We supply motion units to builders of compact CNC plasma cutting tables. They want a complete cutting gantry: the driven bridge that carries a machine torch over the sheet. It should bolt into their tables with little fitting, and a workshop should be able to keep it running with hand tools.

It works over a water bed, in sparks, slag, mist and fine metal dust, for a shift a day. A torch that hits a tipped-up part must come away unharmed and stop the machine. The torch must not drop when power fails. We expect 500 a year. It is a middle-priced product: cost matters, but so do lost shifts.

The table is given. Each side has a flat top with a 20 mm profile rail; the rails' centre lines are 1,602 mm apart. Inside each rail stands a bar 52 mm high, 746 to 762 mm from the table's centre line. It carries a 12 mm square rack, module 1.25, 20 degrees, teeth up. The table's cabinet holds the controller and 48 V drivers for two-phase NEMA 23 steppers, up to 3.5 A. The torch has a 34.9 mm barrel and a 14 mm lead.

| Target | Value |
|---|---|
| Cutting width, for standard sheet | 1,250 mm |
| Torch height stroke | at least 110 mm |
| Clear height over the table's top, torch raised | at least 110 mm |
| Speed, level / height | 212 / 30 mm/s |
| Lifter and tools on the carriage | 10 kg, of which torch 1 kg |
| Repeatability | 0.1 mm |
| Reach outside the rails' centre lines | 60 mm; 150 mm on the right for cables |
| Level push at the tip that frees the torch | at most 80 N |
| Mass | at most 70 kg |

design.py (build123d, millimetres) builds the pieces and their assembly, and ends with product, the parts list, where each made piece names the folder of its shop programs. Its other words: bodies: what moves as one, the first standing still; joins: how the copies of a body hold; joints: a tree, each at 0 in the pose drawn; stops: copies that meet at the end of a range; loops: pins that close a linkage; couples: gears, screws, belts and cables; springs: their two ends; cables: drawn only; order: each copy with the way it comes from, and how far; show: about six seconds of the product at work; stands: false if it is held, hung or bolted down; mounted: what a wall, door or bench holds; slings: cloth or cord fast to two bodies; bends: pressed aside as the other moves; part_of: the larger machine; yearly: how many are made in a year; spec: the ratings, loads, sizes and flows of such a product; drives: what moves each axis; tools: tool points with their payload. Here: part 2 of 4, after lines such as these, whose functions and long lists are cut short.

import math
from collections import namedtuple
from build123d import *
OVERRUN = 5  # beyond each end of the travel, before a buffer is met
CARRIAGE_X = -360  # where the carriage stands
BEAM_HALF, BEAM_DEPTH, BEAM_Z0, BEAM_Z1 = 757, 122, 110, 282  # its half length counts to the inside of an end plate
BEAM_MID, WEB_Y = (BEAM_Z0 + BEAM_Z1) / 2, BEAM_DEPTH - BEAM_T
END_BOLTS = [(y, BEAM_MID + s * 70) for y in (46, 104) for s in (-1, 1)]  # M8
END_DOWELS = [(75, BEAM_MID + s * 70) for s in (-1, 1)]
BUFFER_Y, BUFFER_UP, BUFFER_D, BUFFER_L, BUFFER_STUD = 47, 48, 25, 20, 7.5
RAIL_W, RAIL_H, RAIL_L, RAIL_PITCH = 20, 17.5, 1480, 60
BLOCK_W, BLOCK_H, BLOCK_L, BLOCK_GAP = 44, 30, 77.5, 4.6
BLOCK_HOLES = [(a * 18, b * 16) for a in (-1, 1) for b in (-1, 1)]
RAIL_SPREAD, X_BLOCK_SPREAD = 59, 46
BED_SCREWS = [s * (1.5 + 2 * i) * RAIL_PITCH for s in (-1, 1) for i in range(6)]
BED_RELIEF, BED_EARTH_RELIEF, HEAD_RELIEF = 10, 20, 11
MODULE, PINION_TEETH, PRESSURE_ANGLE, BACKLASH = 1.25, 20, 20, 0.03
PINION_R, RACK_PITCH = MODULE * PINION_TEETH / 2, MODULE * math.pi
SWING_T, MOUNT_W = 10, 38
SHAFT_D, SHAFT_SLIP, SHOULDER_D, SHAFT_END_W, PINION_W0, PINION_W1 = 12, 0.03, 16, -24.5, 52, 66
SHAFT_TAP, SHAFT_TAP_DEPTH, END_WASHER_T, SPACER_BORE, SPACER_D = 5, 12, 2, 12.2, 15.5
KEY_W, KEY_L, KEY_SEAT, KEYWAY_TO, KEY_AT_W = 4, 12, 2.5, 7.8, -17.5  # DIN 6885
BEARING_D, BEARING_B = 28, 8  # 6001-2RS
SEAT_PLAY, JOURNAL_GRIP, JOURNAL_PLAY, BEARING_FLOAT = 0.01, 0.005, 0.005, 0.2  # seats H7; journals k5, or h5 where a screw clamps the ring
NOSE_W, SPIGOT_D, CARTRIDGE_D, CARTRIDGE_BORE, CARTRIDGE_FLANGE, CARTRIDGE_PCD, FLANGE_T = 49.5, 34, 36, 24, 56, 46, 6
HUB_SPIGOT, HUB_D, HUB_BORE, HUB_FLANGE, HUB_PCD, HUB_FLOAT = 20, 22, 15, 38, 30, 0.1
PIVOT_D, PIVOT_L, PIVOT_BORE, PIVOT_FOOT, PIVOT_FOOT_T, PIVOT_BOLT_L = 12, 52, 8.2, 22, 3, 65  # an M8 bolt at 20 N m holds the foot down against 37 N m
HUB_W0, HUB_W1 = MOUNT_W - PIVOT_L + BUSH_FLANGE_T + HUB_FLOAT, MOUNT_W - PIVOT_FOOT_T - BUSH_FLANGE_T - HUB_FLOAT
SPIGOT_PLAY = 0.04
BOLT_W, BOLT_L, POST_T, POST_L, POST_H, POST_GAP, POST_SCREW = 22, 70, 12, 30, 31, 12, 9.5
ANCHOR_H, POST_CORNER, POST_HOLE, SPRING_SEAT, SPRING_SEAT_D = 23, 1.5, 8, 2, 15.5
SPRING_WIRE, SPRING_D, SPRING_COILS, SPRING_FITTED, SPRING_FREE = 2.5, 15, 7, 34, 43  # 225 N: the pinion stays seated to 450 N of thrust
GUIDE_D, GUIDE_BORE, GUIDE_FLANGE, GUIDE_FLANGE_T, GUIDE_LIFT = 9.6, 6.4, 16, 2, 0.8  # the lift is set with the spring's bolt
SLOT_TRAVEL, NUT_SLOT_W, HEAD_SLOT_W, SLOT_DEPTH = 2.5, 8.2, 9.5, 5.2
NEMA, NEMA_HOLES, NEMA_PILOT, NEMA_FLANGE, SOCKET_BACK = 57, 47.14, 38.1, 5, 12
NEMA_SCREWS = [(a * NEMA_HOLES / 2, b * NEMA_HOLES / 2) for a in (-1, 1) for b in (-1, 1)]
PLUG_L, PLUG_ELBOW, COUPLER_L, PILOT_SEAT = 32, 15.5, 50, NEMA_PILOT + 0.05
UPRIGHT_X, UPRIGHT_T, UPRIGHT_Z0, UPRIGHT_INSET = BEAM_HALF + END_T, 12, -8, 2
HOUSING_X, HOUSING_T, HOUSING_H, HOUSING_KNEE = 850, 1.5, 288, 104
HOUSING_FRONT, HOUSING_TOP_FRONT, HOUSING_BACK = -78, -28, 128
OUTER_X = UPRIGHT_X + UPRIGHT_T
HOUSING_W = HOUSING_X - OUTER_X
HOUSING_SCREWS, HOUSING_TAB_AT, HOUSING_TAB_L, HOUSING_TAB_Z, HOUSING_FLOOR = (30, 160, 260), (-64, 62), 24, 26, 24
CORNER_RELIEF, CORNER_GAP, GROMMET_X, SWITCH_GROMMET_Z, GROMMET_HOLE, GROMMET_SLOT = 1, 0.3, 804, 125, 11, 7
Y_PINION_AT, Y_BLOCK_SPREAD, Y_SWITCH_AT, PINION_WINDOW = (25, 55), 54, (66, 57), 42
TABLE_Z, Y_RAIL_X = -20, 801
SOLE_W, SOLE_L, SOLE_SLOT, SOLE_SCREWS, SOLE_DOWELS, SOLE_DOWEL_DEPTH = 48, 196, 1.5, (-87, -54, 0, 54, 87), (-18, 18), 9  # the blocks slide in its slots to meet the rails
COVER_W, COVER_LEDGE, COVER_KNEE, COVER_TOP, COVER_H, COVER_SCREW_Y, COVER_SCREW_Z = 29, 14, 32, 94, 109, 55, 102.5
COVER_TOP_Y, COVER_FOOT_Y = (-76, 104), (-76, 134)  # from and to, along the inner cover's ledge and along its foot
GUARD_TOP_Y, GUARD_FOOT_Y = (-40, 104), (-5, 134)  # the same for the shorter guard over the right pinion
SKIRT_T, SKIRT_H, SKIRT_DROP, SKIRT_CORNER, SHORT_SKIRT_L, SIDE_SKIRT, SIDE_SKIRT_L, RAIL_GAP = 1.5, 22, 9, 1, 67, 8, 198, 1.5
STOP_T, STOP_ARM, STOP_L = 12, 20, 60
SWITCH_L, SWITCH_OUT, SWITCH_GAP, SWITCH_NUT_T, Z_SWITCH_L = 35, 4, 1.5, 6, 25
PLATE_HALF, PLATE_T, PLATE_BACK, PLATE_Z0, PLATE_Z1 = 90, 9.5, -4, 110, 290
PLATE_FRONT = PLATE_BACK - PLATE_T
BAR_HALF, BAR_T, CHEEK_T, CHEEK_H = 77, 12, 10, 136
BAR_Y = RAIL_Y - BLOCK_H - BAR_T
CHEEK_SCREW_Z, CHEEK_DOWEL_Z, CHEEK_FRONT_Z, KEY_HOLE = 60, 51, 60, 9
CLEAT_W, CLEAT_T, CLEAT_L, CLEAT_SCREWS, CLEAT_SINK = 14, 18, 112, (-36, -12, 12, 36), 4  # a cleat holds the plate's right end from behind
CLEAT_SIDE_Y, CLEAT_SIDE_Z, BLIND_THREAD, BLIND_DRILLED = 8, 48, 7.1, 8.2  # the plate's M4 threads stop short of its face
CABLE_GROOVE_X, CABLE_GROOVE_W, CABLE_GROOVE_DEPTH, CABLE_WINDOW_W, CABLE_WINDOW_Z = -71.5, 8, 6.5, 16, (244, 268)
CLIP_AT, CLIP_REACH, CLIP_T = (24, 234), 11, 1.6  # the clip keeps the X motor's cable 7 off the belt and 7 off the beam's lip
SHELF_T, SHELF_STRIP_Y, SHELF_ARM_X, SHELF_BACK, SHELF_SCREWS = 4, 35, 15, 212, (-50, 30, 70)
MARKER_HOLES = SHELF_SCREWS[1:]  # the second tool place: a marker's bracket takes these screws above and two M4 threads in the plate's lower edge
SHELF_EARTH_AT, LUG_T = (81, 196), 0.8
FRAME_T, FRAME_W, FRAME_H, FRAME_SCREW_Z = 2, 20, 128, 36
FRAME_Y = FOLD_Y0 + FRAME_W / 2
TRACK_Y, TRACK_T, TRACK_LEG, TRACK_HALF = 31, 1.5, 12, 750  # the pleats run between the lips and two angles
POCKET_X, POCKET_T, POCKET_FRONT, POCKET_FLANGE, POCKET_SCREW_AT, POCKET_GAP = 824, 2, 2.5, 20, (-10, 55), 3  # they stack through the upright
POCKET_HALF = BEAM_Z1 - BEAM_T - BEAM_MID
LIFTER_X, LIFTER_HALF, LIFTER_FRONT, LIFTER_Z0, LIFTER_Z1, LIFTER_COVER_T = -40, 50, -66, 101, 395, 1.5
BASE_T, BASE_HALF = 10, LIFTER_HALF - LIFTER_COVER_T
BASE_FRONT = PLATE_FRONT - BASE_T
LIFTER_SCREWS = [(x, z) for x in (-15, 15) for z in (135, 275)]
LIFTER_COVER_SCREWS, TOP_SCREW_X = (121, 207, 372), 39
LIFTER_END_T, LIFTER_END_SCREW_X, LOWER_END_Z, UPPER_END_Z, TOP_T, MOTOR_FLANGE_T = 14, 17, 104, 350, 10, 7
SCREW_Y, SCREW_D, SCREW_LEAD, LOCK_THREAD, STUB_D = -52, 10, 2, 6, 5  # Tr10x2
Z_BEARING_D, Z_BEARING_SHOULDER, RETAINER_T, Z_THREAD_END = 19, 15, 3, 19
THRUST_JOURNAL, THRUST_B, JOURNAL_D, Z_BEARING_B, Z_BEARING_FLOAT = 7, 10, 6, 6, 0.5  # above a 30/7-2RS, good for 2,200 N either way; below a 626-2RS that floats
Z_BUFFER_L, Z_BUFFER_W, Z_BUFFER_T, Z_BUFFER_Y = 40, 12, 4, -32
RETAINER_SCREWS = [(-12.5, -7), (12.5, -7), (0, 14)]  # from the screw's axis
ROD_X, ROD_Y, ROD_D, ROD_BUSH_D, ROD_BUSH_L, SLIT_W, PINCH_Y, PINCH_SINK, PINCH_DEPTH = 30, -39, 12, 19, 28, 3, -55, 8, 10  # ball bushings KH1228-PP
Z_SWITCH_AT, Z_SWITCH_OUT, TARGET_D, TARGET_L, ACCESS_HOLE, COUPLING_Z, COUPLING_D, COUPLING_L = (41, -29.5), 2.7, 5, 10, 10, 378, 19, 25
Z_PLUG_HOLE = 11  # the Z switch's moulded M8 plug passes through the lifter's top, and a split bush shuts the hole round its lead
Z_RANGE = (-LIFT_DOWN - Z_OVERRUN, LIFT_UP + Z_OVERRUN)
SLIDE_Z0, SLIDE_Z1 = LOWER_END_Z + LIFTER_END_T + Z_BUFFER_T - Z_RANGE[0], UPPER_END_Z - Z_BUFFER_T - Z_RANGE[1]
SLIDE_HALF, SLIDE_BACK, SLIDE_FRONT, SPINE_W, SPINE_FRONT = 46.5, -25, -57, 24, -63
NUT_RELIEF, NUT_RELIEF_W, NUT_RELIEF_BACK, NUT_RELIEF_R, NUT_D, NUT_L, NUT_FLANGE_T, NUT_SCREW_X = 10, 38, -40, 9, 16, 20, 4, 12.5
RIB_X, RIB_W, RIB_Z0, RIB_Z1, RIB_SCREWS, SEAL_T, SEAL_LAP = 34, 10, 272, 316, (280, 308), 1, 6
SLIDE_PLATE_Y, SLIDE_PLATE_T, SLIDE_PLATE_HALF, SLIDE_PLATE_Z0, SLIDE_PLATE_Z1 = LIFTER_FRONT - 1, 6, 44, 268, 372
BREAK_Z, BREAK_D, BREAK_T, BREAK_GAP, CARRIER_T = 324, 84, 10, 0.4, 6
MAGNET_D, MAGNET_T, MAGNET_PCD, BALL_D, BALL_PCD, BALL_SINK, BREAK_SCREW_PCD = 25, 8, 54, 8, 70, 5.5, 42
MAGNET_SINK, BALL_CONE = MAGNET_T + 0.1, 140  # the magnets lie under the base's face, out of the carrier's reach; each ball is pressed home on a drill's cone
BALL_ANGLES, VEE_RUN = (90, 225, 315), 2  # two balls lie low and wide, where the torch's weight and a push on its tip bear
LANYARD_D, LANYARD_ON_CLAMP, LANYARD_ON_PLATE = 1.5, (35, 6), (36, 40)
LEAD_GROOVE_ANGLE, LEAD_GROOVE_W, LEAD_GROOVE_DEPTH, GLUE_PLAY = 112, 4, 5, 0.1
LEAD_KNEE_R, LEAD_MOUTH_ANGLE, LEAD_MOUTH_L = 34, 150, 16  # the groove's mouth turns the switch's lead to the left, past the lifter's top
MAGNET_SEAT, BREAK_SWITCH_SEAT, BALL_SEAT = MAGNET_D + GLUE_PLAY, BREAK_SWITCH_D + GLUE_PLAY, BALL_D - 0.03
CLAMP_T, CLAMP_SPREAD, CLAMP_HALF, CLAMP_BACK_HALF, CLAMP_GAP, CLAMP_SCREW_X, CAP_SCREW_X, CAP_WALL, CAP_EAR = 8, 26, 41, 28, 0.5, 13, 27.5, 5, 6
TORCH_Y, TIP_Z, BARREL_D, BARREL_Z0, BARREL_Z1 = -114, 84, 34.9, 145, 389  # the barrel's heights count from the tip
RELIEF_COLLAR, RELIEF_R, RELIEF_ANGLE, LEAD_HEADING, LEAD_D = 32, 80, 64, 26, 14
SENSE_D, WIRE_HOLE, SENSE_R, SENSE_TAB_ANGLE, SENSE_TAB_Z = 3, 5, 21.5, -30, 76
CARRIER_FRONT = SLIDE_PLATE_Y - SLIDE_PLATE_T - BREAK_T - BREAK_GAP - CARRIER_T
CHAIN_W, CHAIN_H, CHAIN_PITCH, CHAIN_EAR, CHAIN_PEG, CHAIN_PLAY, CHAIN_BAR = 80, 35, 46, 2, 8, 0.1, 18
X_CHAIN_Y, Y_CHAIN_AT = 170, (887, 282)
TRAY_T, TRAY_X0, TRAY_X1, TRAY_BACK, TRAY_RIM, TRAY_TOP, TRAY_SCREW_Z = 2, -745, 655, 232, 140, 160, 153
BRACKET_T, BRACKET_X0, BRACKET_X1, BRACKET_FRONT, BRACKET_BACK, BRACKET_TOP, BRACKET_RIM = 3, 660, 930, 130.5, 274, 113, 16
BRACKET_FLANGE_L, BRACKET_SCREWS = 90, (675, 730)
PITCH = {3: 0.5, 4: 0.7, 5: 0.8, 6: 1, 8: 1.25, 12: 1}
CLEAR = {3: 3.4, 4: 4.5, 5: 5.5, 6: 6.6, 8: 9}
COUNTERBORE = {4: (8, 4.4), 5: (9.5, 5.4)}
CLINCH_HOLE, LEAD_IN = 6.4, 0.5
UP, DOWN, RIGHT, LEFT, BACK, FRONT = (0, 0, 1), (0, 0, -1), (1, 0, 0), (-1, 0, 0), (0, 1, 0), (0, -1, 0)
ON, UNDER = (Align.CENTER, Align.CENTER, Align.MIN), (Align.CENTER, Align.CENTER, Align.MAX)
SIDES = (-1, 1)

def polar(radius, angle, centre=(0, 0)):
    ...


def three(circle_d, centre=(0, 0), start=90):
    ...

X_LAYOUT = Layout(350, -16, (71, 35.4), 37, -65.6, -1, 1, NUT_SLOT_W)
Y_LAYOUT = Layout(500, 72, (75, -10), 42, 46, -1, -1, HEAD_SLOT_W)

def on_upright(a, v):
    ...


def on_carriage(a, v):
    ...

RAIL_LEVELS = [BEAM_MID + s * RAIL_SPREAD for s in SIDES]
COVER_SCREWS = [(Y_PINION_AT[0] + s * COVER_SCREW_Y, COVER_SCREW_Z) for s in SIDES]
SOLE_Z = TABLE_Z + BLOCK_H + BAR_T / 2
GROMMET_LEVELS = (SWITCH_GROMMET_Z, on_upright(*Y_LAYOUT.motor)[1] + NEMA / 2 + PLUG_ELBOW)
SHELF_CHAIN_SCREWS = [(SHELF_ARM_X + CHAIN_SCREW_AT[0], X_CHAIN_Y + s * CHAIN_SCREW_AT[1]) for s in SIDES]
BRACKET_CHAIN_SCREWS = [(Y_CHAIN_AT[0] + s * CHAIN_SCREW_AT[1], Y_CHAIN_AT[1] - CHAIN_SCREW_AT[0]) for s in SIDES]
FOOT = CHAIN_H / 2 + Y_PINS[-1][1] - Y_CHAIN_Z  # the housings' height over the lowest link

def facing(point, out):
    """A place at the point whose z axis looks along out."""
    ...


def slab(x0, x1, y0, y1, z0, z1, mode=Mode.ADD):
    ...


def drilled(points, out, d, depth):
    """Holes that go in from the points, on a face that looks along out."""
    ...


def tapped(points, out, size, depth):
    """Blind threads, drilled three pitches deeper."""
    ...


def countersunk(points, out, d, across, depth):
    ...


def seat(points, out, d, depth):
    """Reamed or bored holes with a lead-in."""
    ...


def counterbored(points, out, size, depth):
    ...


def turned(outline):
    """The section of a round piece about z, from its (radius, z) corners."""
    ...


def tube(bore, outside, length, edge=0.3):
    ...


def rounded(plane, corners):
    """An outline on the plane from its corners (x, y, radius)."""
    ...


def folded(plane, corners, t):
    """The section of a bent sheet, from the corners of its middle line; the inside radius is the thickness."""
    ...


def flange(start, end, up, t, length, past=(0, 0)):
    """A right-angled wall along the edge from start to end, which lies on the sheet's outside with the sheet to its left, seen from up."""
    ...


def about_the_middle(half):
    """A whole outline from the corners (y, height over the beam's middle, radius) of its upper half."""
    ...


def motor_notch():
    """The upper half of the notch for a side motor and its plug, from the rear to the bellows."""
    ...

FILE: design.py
def bracket_floor():
    """The floor's corners; its walls stand on the edges that begin at corners 0, 4 and 6."""
    bend, x = 2 * BRACKET_T, BRACKET_X0 + BRACKET_FLANGE_L
    front, right, left = BRACKET_FRONT + bend, BRACKET_X1 - bend, Y_CHAIN_AT[0] - CHAIN_W / 2 - 1
    return [(BRACKET_X0, BEAM_DEPTH + bend), (x, BEAM_DEPTH + bend), (x, front + 3), (x + 18, front + 3), (x + 18, front), (right - 2, front), (right, front + 2),
            (right, BRACKET_BACK), (left, BRACKET_BACK), (left, TRAY_BACK + 20), (left - 20, TRAY_BACK), (BRACKET_X0, TRAY_BACK)]


def make_chain_bracket():
    floor, t, under = bracket_floor(), BRACKET_T, BRACKET_TOP - BRACKET_T
    with BuildPart() as bracket:
        with BuildSketch(Plane.XY.offset(under)):
            Polygon(*floor, align=None)
        extrude(amount=t)
        flange((*floor[0], under), (*floor[1], under), UP, t, TRAY_TOP - under - 2 * t)
        for i in (4, 6):
            flange((*floor[i + 1], BRACKET_TOP), (*floor[i], BRACKET_TOP), DOWN, t, BRACKET_RIM - 2 * t)
        drilled([(x, BEAM_DEPTH, TRAY_SCREW_Z) for x in BRACKET_SCREWS], FRONT, CLEAR[5], t)
        drilled([(x, BEAM_DEPTH, RAIL_LEVELS[0]) for x in BED_SCREWS if x > BRACKET_X0], FRONT, HEAD_RELIEF, t)
        drilled([(x, y, BRACKET_TOP) for x, y in BRACKET_CHAIN_SCREWS], UP, CLEAR[5], t)
    return bracket.part


def make_bellows_frame():
    """It lies in the first pleat, which opens to the front."""
    with BuildPart() as frame:
        with BuildSketch(Plane.YZ):
            RectangleRounded(FRAME_W, FRAME_H, 3)
        extrude(amount=FRAME_T)
        countersunk([(FRAME_T, 0, s * FRAME_SCREW_Z) for s in SIDES], RIGHT, CLEAR[3], 6.7, FRAME_T)
    return frame.part


def make_bellows_pocket():
    """The bellows ends on its floor. x = 0 lies on the upright, and z = 0 is the beam's middle."""
    t, bend, relief = POCKET_T, 2 * POCKET_T, CORNER_RELIEF
    x, y, z = POCKET_X + t - OUTER_X, POCKET_FRONT + t, POCKET_HALF - t
    flap, close = x - bend - 0.5, relief + t - CORNER_GAP
    with BuildPart() as pocket:
        with BuildSketch(Plane.YZ.offset(x)):
            Polygon((TRACK_Y, -z), (TRACK_Y, z), (y + relief, z), (y, z - relief), (y, relief - z), (y + relief, -z), align=None)
        extrude(amount=t, dir=LEFT)
        flange((x, y + relief, z), (x, TRACK_Y, z), LEFT, t, flap, (close, 0))
        flange((x, TRACK_Y, -z), (x, y + relief, -z), LEFT, t, flap, (0, close))
        flange((x, y, relief - z), (x, y, z - relief), LEFT, t, x - 2 * bend)
        flange((bend, POCKET_FRONT, z - relief), (bend, POCKET_FRONT, relief - z), FRONT, t, POCKET_FLANGE - bend)
        drilled([(x, FRAME_Y, s * FRAME_SCREW_Z) for s in SIDES], RIGHT, 3, t)
        drilled([(t, POCKET_SCREW_AT[0], s * POCKET_SCREW_AT[1]) for s in SIDES], RIGHT, CLEAR[4], t)
    return pocket.part


# ---------------------------------------------------------------- ends
def make_sole():
    """It stands on two side blocks; x = 0 lies on the upright."""
    t, middle = BAR_T, Y_RAIL_X - OUTER_X
    screws = [(middle + b, s * Y_BLOCK_SPREAD + a) for s in SIDES for a, b in BLOCK_HOLES]
    with BuildPart() as sole:
        with BuildSketch():
            with Locations((SOLE_W / 2, 0)):
                RectangleRounded(SOLE_W, SOLE_L, 2)
        extrude(amount=t / 2, both=True)
        for wide, depth in ((CLEAR[5], t), COUNTERBORE[5]):
            with BuildSketch(Plane.XY.offset(t / 2)):
                with Locations(*screws):
                    SlotCenterToCenter(2 * SOLE_SLOT, wide)
            extrude(amount=-depth, mode=Mode.SUBTRACT)
        tapped([(0, y, 0) for y in SOLE_SCREWS], LEFT, 5, 15)
        seat([(0, y, 0) for y in SOLE_DOWELS], LEFT, 6, SOLE_DOWEL_DEPTH)
        with Locations(*[facing((SOLE_DOWEL_DEPTH, y, 0), RIGHT) for y in SOLE_DOWELS]):  # the drill's point
            Cone(2.9, 0, 1.2, align=ON, mode=Mode.SUBTRACT)
    return sole.part


def make_right_upright():
    """x = 0 is the face toward the beam."""
    t, inset, back, high = UPRIGHT_T, UPRIGHT_INSET, HOUSING_BACK - HOUSING_T, POCKET_HALF + 0.5
    outline = [(HOUSING_FRONT + inset, UPRIGHT_Z0, 2), (back, UPRIGHT_Z0, 2), (back, HOUSING_H - inset, 2), (HOUSING_TOP_FRONT + inset, HOUSING_H - inset, 2), (HOUSING_FRONT + inset, HOUSING_KNEE, 0)]
    with BuildPart() as upright:
        extrude(rounded(Plane.YZ, outline), amount=t, dir=RIGHT)
        extrude(rounded(Plane.YZ, about_the_middle([*motor_notch(), (TRACK_Y, high, 3), (POCKET_FRONT, high, 3)])), amount=t, dir=RIGHT, mode=Mode.SUBTRACT)
        drilled([(t, *Y_PINION_AT)], RIGHT, PINION_WINDOW, t)
        counterbored([(0, Y_PINION_AT[0] + y, SOLE_Z) for y in SOLE_SCREWS], LEFT, 5, t)
        drilled([(t, *p) for p in END_BOLTS], RIGHT, CLEAR[8], t)
        seat([(0, *p) for p in END_DOWELS], LEFT, 6, t)
        seat([(t, Y_PINION_AT[0] + y, SOLE_Z) for y in SOLE_DOWELS], RIGHT, 6, t)
        drilled([(t, *on_upright(*Y_LAYOUT.pivot))], RIGHT, 8, t)
        drilled([(t, *on_upright(Y_LAYOUT.anchor, Y_LAYOUT.bolt + s * POST_SCREW)) for s in SIDES], RIGHT, 4, t)
        drilled([(t, POCKET_SCREW_AT[0], BEAM_MID + s * POCKET_SCREW_AT[1]) for s in SIDES], RIGHT, 4, t)
        drilled([(t, *p) for p in COVER_SCREWS], RIGHT, 4, t)
        drilled([(t, *Y_SWITCH_AT)], RIGHT, 12, t)
        drilled([(t, *HOUSING_TAB_AT)], RIGHT, CLEAR[5], t)
        tapped([(t / 2, back, z) for z in HOUSING_SCREWS], BACK, 5, 12)
    return upright.part


def make_left_upright():
    with BuildPart() as upright:
        add(mirror(make_right_upright(), Plane.YZ, mode=Mode.PRIVATE))
    return upright.part


def housing_walls():
    """The four walls and the floor round the housing's side, in (y, z): start and end of the bend, length of the flat, and how far the flat runs past each end."""
    t, bend = HOUSING_T, 2 * HOUSING_T
    lean = math.atan2(HOUSING_TOP_FRONT - HOUSING_FRONT, HOUSING_H - HOUSING_KNEE)
    knee, brow = math.tan(lean / 2), math.tan((math.pi / 2 - lean) / 2)
    corners = [Vector(p) for p in [(HOUSING_FRONT + bend, bend), (HOUSING_FRONT + bend, HOUSING_KNEE - bend * knee), (HOUSING_TOP_FRONT + bend * brow, HOUSING_H - bend), (HOUSING_BACK - bend, HOUSING_H - bend), (HOUSING_BACK - bend, bend)]]
    close, down = [CORNER_RELIEF + t * k - CORNER_GAP / 2 for k in (knee, brow, 1)], CORNER_RELIEF + bend
    past = [(down, close[0]), (close[0], close[1]), (close[1], close[2]), (close[2], down), (0, 0)]
    flats = [HOUSING_W - 2 * bend, HOUSING_W - bend, HOUSING_W - bend, HOUSING_W + UPRIGHT_T - bend - 0.5, HOUSING_FLOOR - bend]
    walls = []
    for a, b, flat, ends in zip(corners, [*corners[1:], corners[0]], flats, past):
        step = (b - a).normalized() * CORNER_RELIEF
        walls.append((a + step, b - step, flat, ends))
    return walls


def make_right_housing():
    """x = 0 is the outer side. Its floor and the sole shut the belt in from below. The corner seams are TIG welded and ground flush before coating; their beads are not drawn."""
    t, walls = HOUSING_T, housing_walls()
    with BuildPart() as housing:
        with BuildSketch(Plane.YZ):
            Polygon(*[(p.X, p.Y) for a, b, _, _ in reversed(walls) for p in (b, a)], align=None)
        extrude(amount=t, dir=LEFT)
        for a, b, flat, past in walls:
            flange((0, a.X, a.Y), (0, b.X, b.Y), LEFT, t, flat, past)
        # Above the sole, the lower front wall ends in a return that is screwed to the upright
        flange((2 * t - HOUSING_W, HOUSING_FRONT, HOUSING_TAB_Z), (2 * t - HOUSING_W, HOUSING_FRONT, walls[0][1].Y - 2), BACK, t, HOUSING_TAB_L - 2 * t)
        slab(-HOUSING_W, 2 * t - HOUSING_W, HOUSING_FRONT, HOUSING_FRONT + t, 0, HOUSING_TAB_Z - t)
        drilled([(-HOUSING_W, *HOUSING_TAB_AT)], LEFT, CLINCH_HOLE, t)
        drilled([(-HOUSING_W - UPRIGHT_T / 2, HOUSING_BACK, z) for z in HOUSING_SCREWS], BACK, CLEAR[5], t)
        drilled([(GROMMET_X - HOUSING_X, HOUSING_BACK, z) for z in GROMMET_LEVELS], BACK, GROMMET_HOLE, t)
        for z in GROMMET_LEVELS:  # the leads slip out of these slots when the housing is taken off
            slab(GROMMET_X - HOUSING_X, UPRIGHT_X - HOUSING_X, HOUSING_BACK - t, HOUSING_BACK, z - GROMMET_SLOT / 2, z + GROMMET_SLOT / 2, Mode.SUBTRACT)
    return housing.part


def make_left_housing():
    with BuildPart() as housing:
        add(mirror(make_right_housing(), Plane.YZ, mode=Mode.PRIVATE))
    return housing.part


def make_rack_cover(top_y, foot_y):
    """A flange on the upright at x = 0, a narrow ledge, one steep slope and a low foot; the table's rack passes through its open ends."""
    t = HOUSING_T
    ledge, knee = Vector(COVER_LEDGE - t / 2, 0, COVER_TOP - t / 2), Vector(COVER_W - t / 2, 0, COVER_KNEE)
    section = folded(Plane.XZ, [(t / 2, COVER_H), (t / 2, ledge.Z), (ledge.X, ledge.Z), (knee.X, knee.Z), (knee.X, 0)], t)
    slope, lean = Plane(ledge, BACK, (ledge - knee).cross(Vector(FRONT))), math.radians((ledge - knee).get_angle(Vector(UP)))
    high, low = -1.5 * t * math.tan(math.pi / 4 - lean / 2), 1.5 * t * math.tan(lean / 2) - (ledge - knee).length  # where the slope leaves its two bends
    with BuildPart() as cover:
        extrude(Pos(0, foot_y[1], 0) * section, amount=foot_y[1] - top_y[0], dir=FRONT)
        with BuildSketch(slope):  # the ends are raked between the bends
            Polygon((top_y[0], COVER_H), (top_y[0], high), (foot_y[0], low), (foot_y[0], -COVER_H), (foot_y[1], -COVER_H), (foot_y[1], low), (top_y[1], high), (top_y[1], COVER_H), align=None)
        extrude(amount=COVER_W, both=True, mode=Mode.INTERSECT)
        drilled([(0, *p) for p in COVER_SCREWS], LEFT, CLEAR[4], t)
    return cover.part


def make_inner_cover():
    return make_rack_cover(COVER_TOP_Y, COVER_FOOT_Y)


def make_pinion_guard():
    with BuildPart() as guard:
        add(mirror(make_rack_cover(GUARD_TOP_Y, GUARD_FOOT_Y), Plane.YZ, mode=Mode.PRIVATE))
    return guard.part


LONG_SKIRT_L, GUARD_SKIRT_L = (end - start for start, end in (COVER_FOOT_Y, GUARD_FOOT_Y))


def strip_corners(across, length):
    return [(a * across / 2, b * length / 2, SKIRT_CORNER) for a, b in ((-1, -1), (1, -1), (1, 1), (-1, 1))]


def short_skirt_corners():
    """Its lower edge, at -x, is notched over the table's rail."""
    top, middle, half = TABLE_Z + RAIL_H + RAIL_GAP + SKIRT_DROP - SKIRT_H / 2, Y_RAIL_X - OUTER_X - HOUSING_W / 2, RAIL_W / 2 + RAIL_GAP
    notch = [(-SKIRT_H / 2, middle + half), (top, middle + half), (top, middle - half), (-SKIRT_H / 2, middle - half)]
    return strip_corners(SKIRT_H, SHORT_SKIRT_L) + [(*p, SKIRT_CORNER) for p in notch]


def make_rubber(corners, t):
    with BuildPart() as rubber:
        extrude(rounded(Plane.XY, corners), amount=t, dir=UP)
    return rubber.part


def make_long_skirt():
    return make_rubber(strip_corners(SKIRT_H, LONG_SKIRT_L), SKIRT_T)


def make_guard_skirt():
    return make_rubber(strip_corners(SKIRT_H, GUARD_SKIRT_L), SKIRT_T)


def make_short_skirt():
    return make_rubber(short_skirt_corners(), SKIRT_T)


def make_side_skirt():
    return make_rubber(strip_corners(SIDE_SKIRT, SIDE_SKIRT_L), SIDE_SKIRT)


def make_z_buffer():
    return make_rubber(strip_corners(Z_BUFFER_W, Z_BUFFER_L), Z_BUFFER_T)


STOP_X, STOP_Y = UPRIGHT_X - SWITCH_OUT - SWITCH_GAP - STOP_T, HOUSING_BACK + BUFFER_L
END_BUFFER_X = UPRIGHT_X + BUFFER_D / 2


def make_end_stop():
    """Bolted to the table at the home end: its buffer stops the upright, and its finger trips the home switch."""
    x0, x1, x2 = STOP_X, STOP_X + STOP_T, STOP_X + STOP_L
    tip, back = Y_SWITCH_AT[0] - OVERRUN, STOP_Y + STOP_ARM
    with BuildPart() as stop:
        extrude(rounded(Plane.XY, [(x0, tip, 2), (x1, tip, 2), (x1, STOP_Y, 4), (x2, STOP_Y, 2), (x2, back, 2), (x0, back, 2)]), amount=STOP_T / 2, both=True)
        drilled([(x, STOP_Y + STOP_ARM / 2, STOP_T / 2) for x in (x0 + STOP_ARM / 2, x2 - STOP_ARM / 2)], UP, CLEAR[8], STOP_T)
        tapped([(END_BUFFER_X, STOP_Y, 0)], FRONT, 6, BUFFER_STUD + 2)
    return stop.part


# ---------------------------------------------------------------- belt drives
def hull(circles):
    """The outline that a string makes round the circles (x, y, radius), which are given anticlockwise."""
    pairs = list(zip(circles, circles[1:] + circles[:1]))
    normals = [math.degrees(math.atan2(b[1] - a[1], b[0] - a[0]) - math.acos((a[2] - b[2]) / math.dist(a[:2], b[:2]))) for a, b in pairs]
    with BuildSketch() as outline:
        with BuildLine():
            for (a, b), before, normal in zip(pairs, normals[-1:] + normals, normals):
                CenterArc(a[:2], a[2], before, (normal - before) % 360)
                Line(polar(a[2], normal, a[:2]), polar(b[2], normal, b[:2]))
        make_face()
    return outline.sketch


def make_swing_plate(layout):
    """The pinion's axis is z, and z = 0 is the motor's face."""
    (a, v), t = layout.motor, SWING_T
    pinion, pivot, corner = (0, 0, CARTRIDGE_FLANGE / 2 + 3), (*layout.pivot, HUB_FLANGE / 2 + 1), NEMA_HOLES / 2
    ears = {(i, j): (a + i * corner, v + j * corner, 11) for i in SIDES for j in SIDES}
    foot = (layout.post, layout.bolt - 5, 10)
    circles = [pinion, foot, ears[1, -1], ears[1, 1], pivot] if layout is X_LAYOUT else [pinion, pivot, ears[1, 1], ears[-1, 1]]
    screws = [(a + x, v + y) for x, y in NEMA_SCREWS]
    with BuildPart() as plate:
        extrude(hull(circles), amount=t, dir=DOWN)
        if layout is Y_LAYOUT:  # room for the bellows' pocket
            edge, under = TRACK_Y + POCKET_GAP - Y_PINION_AT[0], BEAM_MID - POCKET_HALF - POCKET_T - POCKET_GAP - Y_PINION_AT[1]
            extrude(rounded(Plane.XY, [(edge, under, 6), (edge, 2 * v, 0), (-v, 2 * v, 0), (-v, under, 0)]), amount=t, dir=DOWN, mode=Mode.SUBTRACT)
        with BuildSketch():  # the motor slides in these to set the belt
            with Locations((a, v)):
                SlotCenterToCenter(2 * SLOT_TRAVEL, NEMA_PILOT + 0.3, rotation=layout.heading)
            with Locations(*screws):
                SlotCenterToCenter(2 * SLOT_TRAVEL, CLEAR[5], rotation=layout.heading)
        extrude(amount=-t, mode=Mode.SUBTRACT)
        with BuildSketch(Plane.XY.offset(-t)):  # on X these keep its nuts from turning; at the sides they take its screws' heads
            with Locations(*screws):
                SlotCenterToCenter(2 * SLOT_TRAVEL + 1, layout.slot, rotation=layout.heading)
        extrude(amount=SLOT_DEPTH, mode=Mode.SUBTRACT)
        seat([(0, 0, 0)], UP, SPIGOT_D, t)
        seat([(*layout.pivot, 0)], UP, HUB_SPIGOT, t)
        drilled([(*p, 0) for p in (*three(CARTRIDGE_PCD), *three(HUB_PCD, layout.pivot))], UP, 4, t)
        drilled([(layout.post, layout.bolt + s * POST_SCREW, 0) for s in SIDES], UP, 4, t)
    return plate.part


def make_x_swing_plate():
    with BuildPart() as plate:
        add(mirror(make_swing_plate(X_LAYOUT), Plane.YZ, mode=Mode.PRIVATE))
    return plate.part


def make_left_swing_plate():
    return make_swing_plate(Y_LAYOUT)


def make_right_swing_plate():
    with BuildPart() as plate:
        add(mirror(make_swing_plate(Y_LAYOUT), Plane.YZ, mode=Mode.PRIVATE))
    return plate.part


def make_cartridge():
    """Two 6001 bearings slide into it; the deeper rear seat keeps them free of axial preload."""
    c, w0, w1, rear = LEAD_IN, -SWING_T, NOSE_W, BEARING_B + BEARING_FLOAT
    seat_r, bore, spigot, rim, body = (BEARING_D + SEAT_PLAY) / 2, CARTRIDGE_BORE / 2, (SPIGOT_D - SPIGOT_PLAY) / 2, CARTRIDGE_FLANGE / 2, CARTRIDGE_D / 2
    outside = [(spigot - c, w0), (spigot, w0 + c), (spigot, 0), (rim - c, 0), (rim, c), (rim, FLANGE_T - c), (rim - c, FLANGE_T), (body, FLANGE_T), (body, w1 - c), (body - c, w1)]
    inside = [(seat_r + c, w1), (seat_r, w1 - c), (seat_r, w1 - BEARING_B), (bore, w1 - BEARING_B), (bore, w0 + rear), (seat_r, w0 + rear), (seat_r, w0 + c), (seat_r + c, w0)]
    with BuildPart() as cartridge:
        revolve(turned(outside + inside), Axis.Z)
        drilled([(*p, FLANGE_T) for p in three(CARTRIDGE_PCD)], UP, CLEAR[4], FLANGE_T)
    return cartridge.part


def make_pivot_hub():
    c, w0, w1 = LEAD_IN, HUB_W0, HUB_W1
    bore, spigot, rim, body = HUB_BORE / 2, (HUB_SPIGOT - SPIGOT_PLAY) / 2, HUB_FLANGE / 2, HUB_D / 2
    outside = [(spigot - c, w0), (spigot, w0 + c), (spigot, 0), (rim - c, 0), (rim, c), (rim, FLANGE_T - c), (rim - c, FLANGE_T), (body, FLANGE_T), (body, w1 - c), (body - c, w1)]
    with BuildPart() as hub:
        revolve(turned([*outside, (bore + c, w1), (bore, w1 - c), (bore, w0 + c), (bore + c, w0)]), Axis.Z)
        drilled([(*p, FLANGE_T) for p in three(HUB_PCD)], UP, CLEAR[4], FLANGE_T)
    return hub.part


def make_pivot_sleeve():
    """The drive swings on it; z = 0 is the face of its foot."""
    c, bore, r, rim = LEAD_IN, PIVOT_BORE / 2, (PIVOT_D - SHAFT_SLIP) / 2, PIVOT_FOOT / 2
    with BuildPart() as sleeve:
        revolve(turned([(bore, 0), (rim - c, 0), (rim, c), (rim, PIVOT_FOOT_T), (r, PIVOT_FOOT_T), (r, PIVOT_L - 0.3), (r - 0.3, PIVOT_L), (bore, PIVOT_L)]), Axis.Z)
    return sleeve.part


def involute_gear():
    base, tip, root = PINION_R * math.cos(math.radians(PRESSURE_ANGLE)), PINION_R + MODULE, PINION_R - 1.25 * MODULE

    def half_tooth(r):
        roll = [math.tan(a) - a for a in (math.radians(PRESSURE_ANGLE), math.acos(min(base / r, 1)))]
        return math.degrees((RACK_PITCH / 2 - BACKLASH) / (2 * PINION_R) + roll[0] - roll[1])

    step, radii = 360 / PINION_TEETH, [base + (tip - base) * k / 4 for k in range(5)]
    with BuildSketch() as gear:
        with BuildLine():
            for at in (i * step for i in range(PINION_TEETH)):
                for s in SIDES:
                    Line(polar(root, at + s * half_tooth(base)), polar(base, at + s * half_tooth(base)))
                    Spline(*[polar(r, at + s * half_tooth(r)) for r in radii])
                CenterArc((0, 0), tip, at - half_tooth(tip), 2 * half_tooth(tip))
                CenterArc((0, 0), root, at + half_tooth(base), step - 2 * half_tooth(base))
        make_face()
    return gear.sketch

def make_pinion():
    """Only the front bearing's seat is tight; the rear bearing slides on, and the pulley's screw clamps it."""
    tight, snug, slip, shoulder, seat_w = (SHAFT_D + JOURNAL_GRIP) / 2, (SHAFT_D - JOURNAL_PLAY) / 2, (SHAFT_D - SHAFT_SLIP) / 2, SHOULDER_D / 2, NOSE_W - BEARING_B
    with BuildPart() as pinion:
        revolve(turned([(0, SHAFT_END_W), (slip - LEAD_IN, SHAFT_END_W), (slip, SHAFT_END_W + LEAD_IN), (slip, -SWING_T), (snug, -SWING_T), (snug, seat_w), (tight, seat_w), (tight, NOSE_W),
                        (shoulder, NOSE_W), (shoulder, PINION_W0), (0, PINION_W0)]), Axis.Z)
        extrude(Pos(0, 0, PINION_W0) * involute_gear(), amount=PINION_W1 - PINION_W0, dir=UP)
        with BuildSketch(Plane.YZ.offset(SHAFT_D / 2 - KEY_SEAT)):
            with Locations((0, KEY_AT_W)):
                SlotOverall(KEY_L, KEY_W, rotation=90)
        extrude(amount=KEY_W, mode=Mode.SUBTRACT)
        tapped([(0, 0, SHAFT_END_W)], DOWN, SHAFT_TAP, SHAFT_TAP_DEPTH)
    return pinion.part


SPACER_L = NOSE_W + SWING_T - 2 * BEARING_B


def make_bearing_spacer():
    return tube(SPACER_BORE, SPACER_D, SPACER_L)


def make_spring_post():
    """It stands on the swing plate; the spring is seated on its +x face."""
    with BuildPart() as post:
        with BuildSketch():
            RectangleRounded(POST_T, POST_L, POST_CORNER)
        extrude(amount=POST_H)
        drilled([(0, s * POST_SCREW, POST_H) for s in SIDES], UP, CLEAR[4], POST_H)
        drilled([(POST_T / 2, 0, BOLT_W)], RIGHT, POST_HOLE, POST_T)
        drilled([(POST_T / 2, 0, BOLT_W)], RIGHT, SPRING_SEAT_D, SPRING_SEAT)
    return post.part


def make_spring_anchor():
    with BuildPart() as anchor:
        with BuildSketch():
            RectangleRounded(POST_T, POST_L, POST_CORNER)
        extrude(amount=ANCHOR_H)
        drilled([(0, s * POST_SCREW, ANCHOR_H) for s in SIDES], UP, CLEAR[4], ANCHOR_H)
        drilled([(POST_T / 2, 0, MOUNT_W - BOLT_W)], RIGHT, 6, POST_T)
    return anchor.part


def make_spring():
    with BuildPart() as spring:
        Cylinder(SPRING_D / 2, SPRING_FITTED, align=ON)
        Hole(SPRING_D / 2 - SPRING_WIRE)
    return spring.part


def make_spring_guide():
    """It seats the spring, and its end stops the pinion from lifting out of the rack."""
    bore, r, rim, end = GUIDE_BORE / 2, GUIDE_D / 2, GUIDE_FLANGE / 2, GUIDE_LIFT - SPRING_FITTED
    with BuildPart() as guide:
        revolve(turned([(bore, end), (r - 0.3, end), (r, end + 0.3), (r, 0), (rim, 0), (rim, GUIDE_FLANGE_T), (bore, GUIDE_FLANGE_T)]), Axis.Z)
    return guide.part


# ---------------------------------------------------------------- carriage
def make_block_bar(side):
    """The upper bar (side 1) carries the drive's pivot, the lower one the spring's anchor; y = 0 is the front, z = 0 the rail's middle."""
    level = BEAM_MID + side * RAIL_SPREAD
    with BuildPart() as bar:
        slab(-BAR_HALF, BAR_HALF, 0, BAR_T, -BLOCK_W / 2, BLOCK_W / 2)
        counterbored([(s * X_BLOCK_SPREAD + a, 0, b) for s in SIDES for a, b in BLOCK_HOLES], FRONT, 5, BAR_T)
        if side > 0:
            x, z = on_carriage(*X_LAYOUT.pivot)
            drilled([(x, 0, z - level)], FRONT, 8, BAR_T)
        else:
            x, z = on_carriage(X_LAYOUT.anchor, X_LAYOUT.bolt)
            drilled([(x, 0, z - level + s * POST_SCREW) for s in SIDES], FRONT, 4, BAR_T)
        for s in SIDES:
            tapped([(s * BAR_HALF, BAR_T / 2, side * (CHEEK_SCREW_Z - RAIL_SPREAD))], (s, 0, 0), 6, 12)
            seat([(s * BAR_HALF, BAR_T / 2, side * (CHEEK_DOWEL_Z - RAIL_SPREAD))], (s, 0, 0), 3, 6)
    return bar.part


def make_upper_bar():
    return make_block_bar(1)


def make_lower_bar():
    return make_block_bar(-1)


def make_cheek():
    """One piece serves both sides: the plate is screwed to the left one's front edge, and its cleat to the right one's side. z = 0 is the beam's middle."""
    t, y = CHEEK_T, BAR_Y + BAR_T / 2
    with BuildPart() as cheek:
        with BuildSketch(Plane.YZ):
            with Locations(((PLATE_BACK + BAR_Y + BAR_T) / 2, 0)):
                RectangleRounded(BAR_Y + BAR_T - PLATE_BACK, CHEEK_H, 1.5)
        extrude(amount=t)
        drilled([(t, y, s * CHEEK_SCREW_Z) for s in SIDES], RIGHT, CLEAR[6], t)
        seat([(t, y, s * CHEEK_DOWEL_Z) for s in SIDES], RIGHT, 3, t)
        drilled([(t, FRAME_Y, s * FRAME_SCREW_Z) for s in SIDES], RIGHT, 3, t)
        drilled([(t, CLIP_AT[0], CLIP_AT[1] - BEAM_MID)], RIGHT, 4, t)
        drilled([(t, BAR_Y - MOUNT_W + BOLT_W, on_carriage(0, X_LAYOUT.bolt)[1] - BEAM_MID)], RIGHT, KEY_HOLE, t)  # for the key on the spring's bolt
        counterbored([(t, CLEAT_SIDE_Y, s * CLEAT_SIDE_Z) for s in SIDES], RIGHT, 5, t)
        tapped([(t / 2, PLATE_BACK, s * CHEEK_FRONT_Z) for s in SIDES], FRONT, 5, 13)
    return cheek.part


PLATE_SCREWS = [(-BAR_HALF - CHEEK_T / 2, BEAM_MID + s * CHEEK_FRONT_Z) for s in SIDES]
CLEAT_X, CLEAT_Y = BAR_HALF - CLEAT_W / 2, PLATE_BACK + CLEAT_T / 2


def make_cleat():
    """It is screwed to the plate's back on the bench, and lies against the right cheek."""
    heads = [(0, CLEAT_T / 2, z) for z in CLEAT_SCREWS]
    with BuildPart() as cleat:
        Box(CLEAT_W, CLEAT_T, CLEAT_L)
        drilled(heads, BACK, CLEAR[4], CLEAT_T)
        drilled(heads, BACK, COUNTERBORE[4][0], CLEAT_SINK)
        drilled([(CLEAT_W / 2, CLEAT_SIDE_Y - CLEAT_Y, s * CLEAT_SIDE_Z) for s in SIDES], RIGHT, 5, CLEAT_W)
    return cleat.part


def make_carriage_plate():
    """y = 0 is the back. Beside the lifter its face is plain: whatever goes through it lies under the lifter's base."""
    t = PLATE_T
    with BuildPart() as plate:
        with BuildSketch(Plane.XZ):
            with Locations((0, (PLATE_Z0 + PLATE_Z1) / 2)):
                RectangleRounded(2 * PLATE_HALF, PLATE_Z1 - PLATE_Z0, 2)
        extrude(amount=t)
        # The X motor's cable comes through a window that passes its plug, and rises in a groove that the lifter's base shuts
        with BuildSketch(Plane.XZ):
            with Locations((CABLE_GROOVE_X + (CABLE_WINDOW_W - CABLE_GROOVE_W) / 2, sum(CABLE_WINDOW_Z) / 2)):
                RectangleRounded(CABLE_WINDOW_W, CABLE_WINDOW_Z[1] - CABLE_WINDOW_Z[0], CABLE_GROOVE_W / 2)
        extrude(amount=t, mode=Mode.SUBTRACT)
        slab(CABLE_GROOVE_X - CABLE_GROOVE_W / 2, CABLE_GROOVE_X + CABLE_GROOVE_W / 2, -t, CABLE_GROOVE_DEPTH - t, sum(CABLE_WINDOW_Z) / 2, PLATE_Z1, Mode.SUBTRACT)
        counterbored([(x, -t, z) for x, z in PLATE_SCREWS], FRONT, 5, t)
        drilled([(LIFTER_X + x, -t, z) for x, z in LIFTER_SCREWS], FRONT, 5, t)
        for d, depth in ((4, BLIND_THREAD), (4 - PITCH[4], BLIND_DRILLED)):
            drilled([(CLEAT_X, 0, BEAM_MID + z) for z in CLEAT_SCREWS], BACK, d, depth)
        tapped([(x, -t / 2, PLATE_Z1) for x in SHELF_SCREWS], UP, 4, 11)
        tapped([(x, -t / 2, PLATE_Z0) for x in MARKER_HOLES], DOWN, 4, 11)
    return plate.part


def make_shelf():
    half, arm = PLATE_HALF, SHELF_ARM_X
    with BuildPart() as shelf:
        extrude(rounded(Plane.XY, [(-half, PLATE_FRONT, 2), (half, PLATE_FRONT, 2), (half, SHELF_BACK, 4), (arm, SHELF_BACK, 4), (arm, SHELF_STRIP_Y + 30, 20), (arm - 30, SHELF_STRIP_Y, 20), (-half, SHELF_STRIP_Y, 4)]), amount=SHELF_T, dir=UP)
        with BuildSketch():
            with Locations((CABLE_GROOVE_X, PLATE_FRONT)):
                SlotOverall(2 * PLATE_T, CABLE_GROOVE_W, rotation=90)
        extrude(amount=SHELF_T, mode=Mode.SUBTRACT)
        drilled([(x, PLATE_BACK - PLATE_T / 2, SHELF_T) for x in SHELF_SCREWS], UP, CLEAR[4], SHELF_T)
        drilled([(x, y, SHELF_T) for x, y in (*SHELF_CHAIN_SCREWS, SHELF_EARTH_AT)], UP, CLEAR[5], SHELF_T)
    return shelf.part


# ---------------------------------------------------------------- lifter
LIFTER_ENDS = (LOWER_END_Z, UPPER_END_Z)
Z_BEARING_Z, THRUST_Z = LOWER_END_Z + LIFTER_END_T - THRUST_B + Z_BEARING_FLOAT, UPPER_END_Z + LIFTER_END_T - THRUST_B
ROD_L = UPPER_END_Z + LIFTER_END_T - LOWER_END_Z
BASE_MID = PLATE_FRONT - BASE_T / 2


def make_lifter_base():
    ends = [z + LIFTER_END_T / 2 for z in LIFTER_ENDS]
    with BuildPart() as base:
        slab(-BASE_HALF, BASE_HALF, BASE_FRONT, PLATE_FRONT, LIFTER_Z0, LIFTER_Z1)
        counterbored([(x, BASE_FRONT, z) for x, z in LIFTER_SCREWS], FRONT, 5, BASE_T)
        counterbored([(s * LIFTER_END_SCREW_X, PLATE_FRONT, z) for z in ends for s in SIDES], BACK, 5, BASE_T)
        seat([(0, BASE_FRONT, z) for z in ends], FRONT, 3, BASE_T)
        tapped([(s * TOP_SCREW_X, BASE_MID, LIFTER_Z1) for s in SIDES], UP, 5, 12)
        for s in SIDES:
            tapped([(s * BASE_HALF, BASE_MID, z) for z in LIFTER_COVER_SCREWS], (s, 0, 0), 4, 8)
    return base.part


END_HALF, END_FRONT = BASE_HALF - 0.3, LIFTER_FRONT + LIFTER_COVER_T + 0.3
END_OUTLINE = [(-END_HALF, END_FRONT, 3), (END_HALF, END_FRONT, 3), (END_HALF, BASE_FRONT, 0), (-END_HALF, BASE_FRONT, 0)]


def make_lifter_end():
    t, half, front = LIFTER_END_T, END_HALF, END_FRONT
    with BuildPart() as end:
        extrude(rounded(Plane.XY, END_OUTLINE), amount=t, dir=UP)
        seat([(0, SCREW_Y, t)], UP, Z_BEARING_D + SEAT_PLAY, THRUST_B)
        drilled([(0, SCREW_Y, t)], UP, Z_BEARING_SHOULDER, t)
        seat([(s * ROD_X, ROD_Y, t) for s in SIDES], UP, ROD_D, t)
        drilled([(x, SCREW_Y + y, t) for x, y in RETAINER_SCREWS], UP, 3, t)
        drilled([(*Z_SWITCH_AT, t)], UP, 5, t)
        tapped([(s * LIFTER_END_SCREW_X, BASE_FRONT, t / 2) for s in SIDES], BACK, 5, 13)
        seat([(0, BASE_FRONT, t / 2)], BACK, 3, 6)
        for s in SIDES:  # slit and pinch screw for each rod
            slab(s * ROD_X - SLIT_W / 2, s * ROD_X + SLIT_W / 2, front, ROD_Y, 0, t, Mode.SUBTRACT)
            drilled([(s * half, PINCH_Y, t / 2)], (s, 0, 0), CLEAR[4], half - ROD_X)
            drilled([(s * half, PINCH_Y, t / 2)], (s, 0, 0), COUNTERBORE[4][0], PINCH_SINK)
            tapped([(s * (ROD_X - SLIT_W / 2), PINCH_Y, t / 2)], (s, 0, 0), 4, PINCH_DEPTH)
    return end.part


def make_retainer():
    with BuildPart() as retainer:
        extrude(hull([(x, y, 4.5) for x, y in RETAINER_SCREWS[:2]] + [(7.5, 7.5, 5), (*RETAINER_SCREWS[2], 4.5), (-7.5, 7.5, 5)]), amount=RETAINER_T, dir=UP)
        drilled([(0, 0, RETAINER_T)], UP, 16, RETAINER_T)
        drilled([(x, y, RETAINER_T) for x, y in RETAINER_SCREWS], UP, CLEAR[3], RETAINER_T)
    return retainer.part


def make_lifter_top():
    nose, tip = NEMA / 2 + 1, SCREW_Y - NEMA / 2 - 1
    half = [(nose, tip, 4), (nose, LIFTER_FRONT, 6), (LIFTER_HALF, LIFTER_FRONT, 3), (LIFTER_HALF, PLATE_FRONT, 1)]
    with BuildPart() as top:
        extrude(rounded(Plane.XY, [*half, *[(-x, y, r) for x, y, r in reversed(half)]]), amount=TOP_T, dir=UP)
        drilled([(0, SCREW_Y, TOP_T)], UP, COUPLING_D + 3, TOP_T)
        drilled([(x, SCREW_Y + y, TOP_T) for x, y in NEMA_SCREWS], UP, 5, TOP_T)
        drilled([(s * TOP_SCREW_X, BASE_MID, TOP_T) for s in SIDES], UP, CLEAR[5], TOP_T)
        drilled([(*Z_SWITCH_AT, TOP_T)], UP, Z_PLUG_HOLE, TOP_T)
    return top.part


def make_motor_flange():
    with BuildPart() as flange_plate:
        with BuildSketch():
            RectangleRounded(NEMA + 2, NEMA + 2, 4)
        extrude(amount=MOTOR_FLANGE_T)
        seat([(0, 0, MOTOR_FLANGE_T)], UP, PILOT_SEAT, MOTOR_FLANGE_T)
        drilled([(x, y, MOTOR_FLANGE_T) for x, y in NEMA_SCREWS], UP, CLEAR[5], MOTOR_FLANGE_T)
    return flange_plate.part


def make_rod():
    with BuildPart() as rod:
        Cylinder(ROD_D / 2 - 0.005, ROD_L, align=ON)
        chamfer(rod.edges().filter_by(GeomType.CIRCLE), 0.8)
    return rod.part


def make_slide():
    low, high = SLIDE_Z0, SLIDE_Z1
    with BuildPart() as slide:
        slab(-SLIDE_HALF, SLIDE_HALF, SLIDE_FRONT, SLIDE_BACK, low, high)
        slab(-SPINE_W / 2, SPINE_W / 2, SPINE_FRONT, SLIDE_FRONT, low, high)
        with BuildSketch(Plane.XZ.offset(-SLIDE_FRONT)):  # these ribs part the lips of the cover's seals
            with Locations(*[(s * RIB_X, (RIB_Z0 + RIB_Z1) / 2) for s in SIDES]):
                SlotOverall(RIB_Z1 - RIB_Z0, RIB_W, rotation=90)
        extrude(amount=SLIDE_FRONT - SLIDE_PLATE_Y)
        with BuildSketch(Plane.XY.offset(low)):  # room for the nut's flange
            with Locations((0, NUT_RELIEF_BACK)):
                RectangleRounded(NUT_RELIEF_W, NUT_RELIEF_W, NUT_RELIEF_R, align=(Align.CENTER, Align.MAX))
        extrude(amount=NUT_RELIEF, mode=Mode.SUBTRACT)
        seat([(s * ROD_X, ROD_Y, low) for s in SIDES], DOWN, ROD_BUSH_D, high - low)
        seat([(s * ROD_X, ROD_Y, high) for s in SIDES], UP, ROD_BUSH_D, ROD_BUSH_L)
        seat([(0, SCREW_Y, low + NUT_RELIEF)], DOWN, NUT_D, NUT_L)
        drilled([(0, SCREW_Y, high)], UP, SCREW_D + 2, high - low)
        seat([(*Z_SWITCH_AT, high)], UP, TARGET_D, TARGET_L + 1)  # for the steel pin that the home switch sees
        tapped([(s * NUT_SCREW_X, SCREW_Y, low + NUT_RELIEF) for s in SIDES], DOWN, 4, 10)
        drilled([(x, SPINE_FRONT, z) for x, z in LIFTER_SCREWS if z > low], FRONT, ACCESS_HOLE, SLIDE_BACK - SPINE_FRONT)  # for the lifter's upper screws
        tapped([(s * RIB_X, SLIDE_PLATE_Y, z) for s in SIDES for z in RIB_SCREWS], FRONT, 5, 12)
    return slide.part


COVER_SLOT_W, COVER_SLOT_Z0, COVER_SLOT_Z1 = RIB_W + 2, RIB_Z0 + Z_RANGE[0] - 3, RIB_Z1 + Z_RANGE[1] + 3


def make_lifter_cover():
    """Its front, two sides and a floor that shuts the lower end off from the arc."""
    t, bend, relief = LIFTER_COVER_T, 2 * LIFTER_COVER_T, CORNER_RELIEF
    x, y, low, high = LIFTER_HALF - bend, LIFTER_FRONT, LIFTER_Z0 + bend, LIFTER_Z1 - CORNER_GAP
    side, floor, close = PLATE_FRONT - CORNER_GAP - y - bend, BASE_FRONT - CORNER_GAP - y - bend, relief + t - 2 * CORNER_GAP
    with BuildPart() as cover:
        with BuildSketch(Plane.XZ.offset(-y)):
            Polygon((x, high), (-x, high), (-x, low + relief), (relief - x, low), (x - relief, low), (x, low + relief), align=None)
        extrude(amount=t, dir=BACK)
        flange((x, y, high), (x, y, low + relief), BACK, t, side, (0, relief + bend))
        flange((-x, y, low + relief), (-x, y, high), BACK, t, side, (relief + bend, 0))
        flange((x - relief, y, low), (relief - x, y, low), BACK, t, floor, (close, close))
        with BuildSketch(Plane.XZ.offset(-LIFTER_FRONT)):
            with Locations(*[(s * RIB_X, (COVER_SLOT_Z0 + COVER_SLOT_Z1) / 2) for s in SIDES]):
                RectangleRounded(COVER_SLOT_W, COVER_SLOT_Z1 - COVER_SLOT_Z0, 2)
        extrude(amount=-t, mode=Mode.SUBTRACT)
        for s in SIDES:
            drilled([(s * LIFTER_HALF, BASE_MID, z) for z in LIFTER_COVER_SCREWS], (s, 0, 0), CLEAR[4], t)
    return cover.part


# ---------------------------------------------------------------- breakaway and torch holder; z looks forward from the breakaway's middle
SLIDE_PLATE_SCREWS = [(s * RIB_X, z - BREAK_Z) for s in SIDES for z in RIB_SCREWS]
CLAMP_SCREWS = [(a * CLAMP_SCREW_X, b * CLAMP_SPREAD) for b in SIDES for a in SIDES]
BALLS = [polar(BALL_PCD / 2, angle) for angle in BALL_ANGLES]
VEE_DEPTH = BALL_D / math.sqrt(2) - (BALL_SINK - BALL_D / 2) - BREAK_GAP
BALL_CONE_H = BALL_SEAT / 2 / math.tan(math.radians(BALL_CONE / 2))
BALL_SEAT_DEPTH = BALL_SINK - BALL_D / 2 + BALL_D / 2 / math.sin(math.radians(BALL_CONE / 2)) - BALL_CONE_H
LEAD_KNEE = polar(LEAD_KNEE_R, LEAD_GROOVE_ANGLE)
LEAD_MOUTH = polar(LEAD_MOUTH_L, LEAD_MOUTH_ANGLE, LEAD_KNEE)


def make_slide_plate():
    t = SLIDE_PLATE_T
    with BuildPart() as plate:
        with BuildSketch():
            with Locations((0, (SLIDE_PLATE_Z0 + SLIDE_PLATE_Z1) / 2 - BREAK_Z)):
                RectangleRounded(2 * SLIDE_PLATE_HALF, SLIDE_PLATE_Z1 - SLIDE_PLATE_Z0, 4)
        extrude(amount=t)
        countersunk([(*p, t) for p in SLIDE_PLATE_SCREWS], UP, CLEAR[5], 11.2, t)
        drilled([(*p, t) for p in three(BREAK_SCREW_PCD)], UP, 4, t)
        drilled([(s * LANYARD_ON_PLATE[0], LANYARD_ON_PLATE[1], t) for s in SIDES], UP, 4, t)
    return plate.part


def make_breakaway_base():
    t = BREAK_T
    with BuildPart() as base:
        Cylinder(BREAK_D / 2, t, align=ON)
        drilled([(*p, t) for p in three(MAGNET_PCD, start=30)], UP, MAGNET_SEAT, MAGNET_SINK)
        seat([(*p, t) for p in BALLS], UP, BALL_SEAT, BALL_SEAT_DEPTH)
        with Locations(*[facing((*p, t - BALL_SEAT_DEPTH), DOWN) for p in BALLS]):
            Cone(BALL_SEAT / 2, 0, BALL_CONE_H, align=ON, mode=Mode.SUBTRACT)
        counterbored([(*p, t) for p in three(BREAK_SCREW_PCD)], UP, 4, t)
        drilled([(0, 0, t)], UP, BREAK_SWITCH_SEAT, t)
        with BuildSketch(Plane.XY.offset(t)):  # for the switch's lead
            Rectangle(LEAD_KNEE_R, LEAD_GROOVE_W, rotation=LEAD_GROOVE_ANGLE, align=(Align.MIN, Align.CENTER))
            with Locations(polar(LEAD_MOUTH_L / 2, LEAD_MOUTH_ANGLE, LEAD_KNEE)):
                SlotCenterToCenter(LEAD_MOUTH_L, LEAD_GROOVE_W, rotation=LEAD_MOUTH_ANGLE)
        extrude(amount=-LEAD_GROOVE_DEPTH, mode=Mode.SUBTRACT)
    return base.part


def make_carrier():
    """The magnets pull its three case-hardened radial vees onto the balls with about 290 N; 33 N at the torch's tip rock it off."""
    with BuildPart() as carrier:
        Cylinder(BREAK_D / 2, CARRIER_T, align=ON)
        for angle in BALL_ANGLES:
            with BuildSketch(Plane((*polar(BALL_PCD / 2, angle), 0), (*polar(1, angle + 90), 0), (*polar(1, angle), 0))):
                Polygon((-VEE_DEPTH, 0), (VEE_DEPTH, 0), (0, VEE_DEPTH), align=None)
            extrude(amount=VEE_RUN, both=True, mode=Mode.SUBTRACT)
            with Locations(*[polar(BALL_PCD / 2 + s * VEE_RUN, angle) for s in SIDES]):
                Cone(VEE_DEPTH, 0, VEE_DEPTH, rotation=(0, 0, angle + 90), align=ON, mode=Mode.SUBTRACT)
        countersunk([(*p, 0) for p in CLAMP_SCREWS], DOWN, CLEAR[4], 9, CARRIER_T)
    return carrier.part


def make_torch_clamp():
    """z is the axis of the 34.9 mm barrel."""
    back = CARRIER_FRONT - TORCH_Y
    half = [(CLAMP_HALF, CLAMP_GAP, 1.5), (CLAMP_HALF, 10, 6), (CLAMP_BACK_HALF, back, 2)]
    with BuildPart() as clamp:
        extrude(rounded(Plane.XY, [*half, *[(-x, y, r) for x, y, r in reversed(half)]]), amount=CLAMP_T / 2, both=True)
        Hole(BARREL_D / 2)
        drilled([(*polar(SENSE_R, LEAD_HEADING), CLAMP_T / 2)], UP, WIRE_HOLE, CLAMP_T)  # for the sensing wire
        drilled([(s * LANYARD_ON_CLAMP[0], LANYARD_ON_CLAMP[1], CLAMP_T / 2) for s in SIDES], UP, 4, CLAMP_T)
        tapped([(s * CLAMP_SCREW_X, back, 0) for s in SIDES], BACK, 4, 7.5)
        tapped([(s * CAP_SCREW_X, CLAMP_GAP, 0) for s in SIDES], FRONT, 4, 10.5)
    return clamp.part


def make_clamp_cap():
    """Its screws take 0.8 N m."""
    with BuildPart() as cap:
        with BuildSketch() as outline:
            Circle(BARREL_D / 2 + CAP_WALL)
            Rectangle(2 * CAP_SCREW_X + 11, 2 * (CLAMP_GAP + CAP_EAR))
            corners = outline.vertices().group_by(Axis.Y)[0].sort_by(Axis.X)
            fillet([corners[0], corners[-1]], 1.5)
            fillet(outline.vertices().group_by(Axis.Y)[0].sort_by(Axis.X)[1:3], 3.5)
            with Locations((0, -CLAMP_GAP)):
                Rectangle(100, 50, align=(Align.CENTER, Align.MIN), mode=Mode.SUBTRACT)
            Circle(BARREL_D / 2, mode=Mode.SUBTRACT)
        extrude(amount=CLAMP_T / 2, both=True)
        drilled([(s * CAP_SCREW_X, -CLAMP_GAP, 0) for s in SIDES], BACK, CLEAR[4], CAP_EAR)
    return cap.part


# ---------------------------------------------------------------- places
BRIDGE = Pos(0, 0, FOOT)
CARRIAGE = BRIDGE * Pos(CARRIAGE_X, 0, 0)
LIFTER = CARRIAGE * Pos(LIFTER_X, 0, 0)
SCREW = LIFTER * Pos(0, SCREW_Y, 0)
BREAKAWAY = LIFTER * Pos(0, SLIDE_PLATE_Y - SLIDE_PLATE_T, BREAK_Z) * Rot(90, 0, 0)
CARRIER = BREAKAWAY * Pos(0, 0, BREAK_T + BREAK_GAP)
TORCH_AT = LIFTER * Pos(0, TORCH_Y, TIP_Z)
RELIEF = TORCH_AT * Pos(0, 0, BARREL_Z1) * Rot(0, 0, LEAD_HEADING)
RELIEF_END = RELIEF * Pos(RELIEF_R, 0, RELIEF_COLLAR) * Rot(0, RELIEF_ANGLE, 0) * Pos(-RELIEF_R, 0, 0)
TIES = [RELIEF_END * Pos(0, 0, 20), CARRIAGE * Location(Plane((96, 0, 554), (-0.4, -0.5, -0.77), (0.37, 0.68, -0.63))), CARRIAGE * Location(Plane((129, 100, 412), (-0.9, -0.4, -0.16), (0, 0.37, -0.93)))]
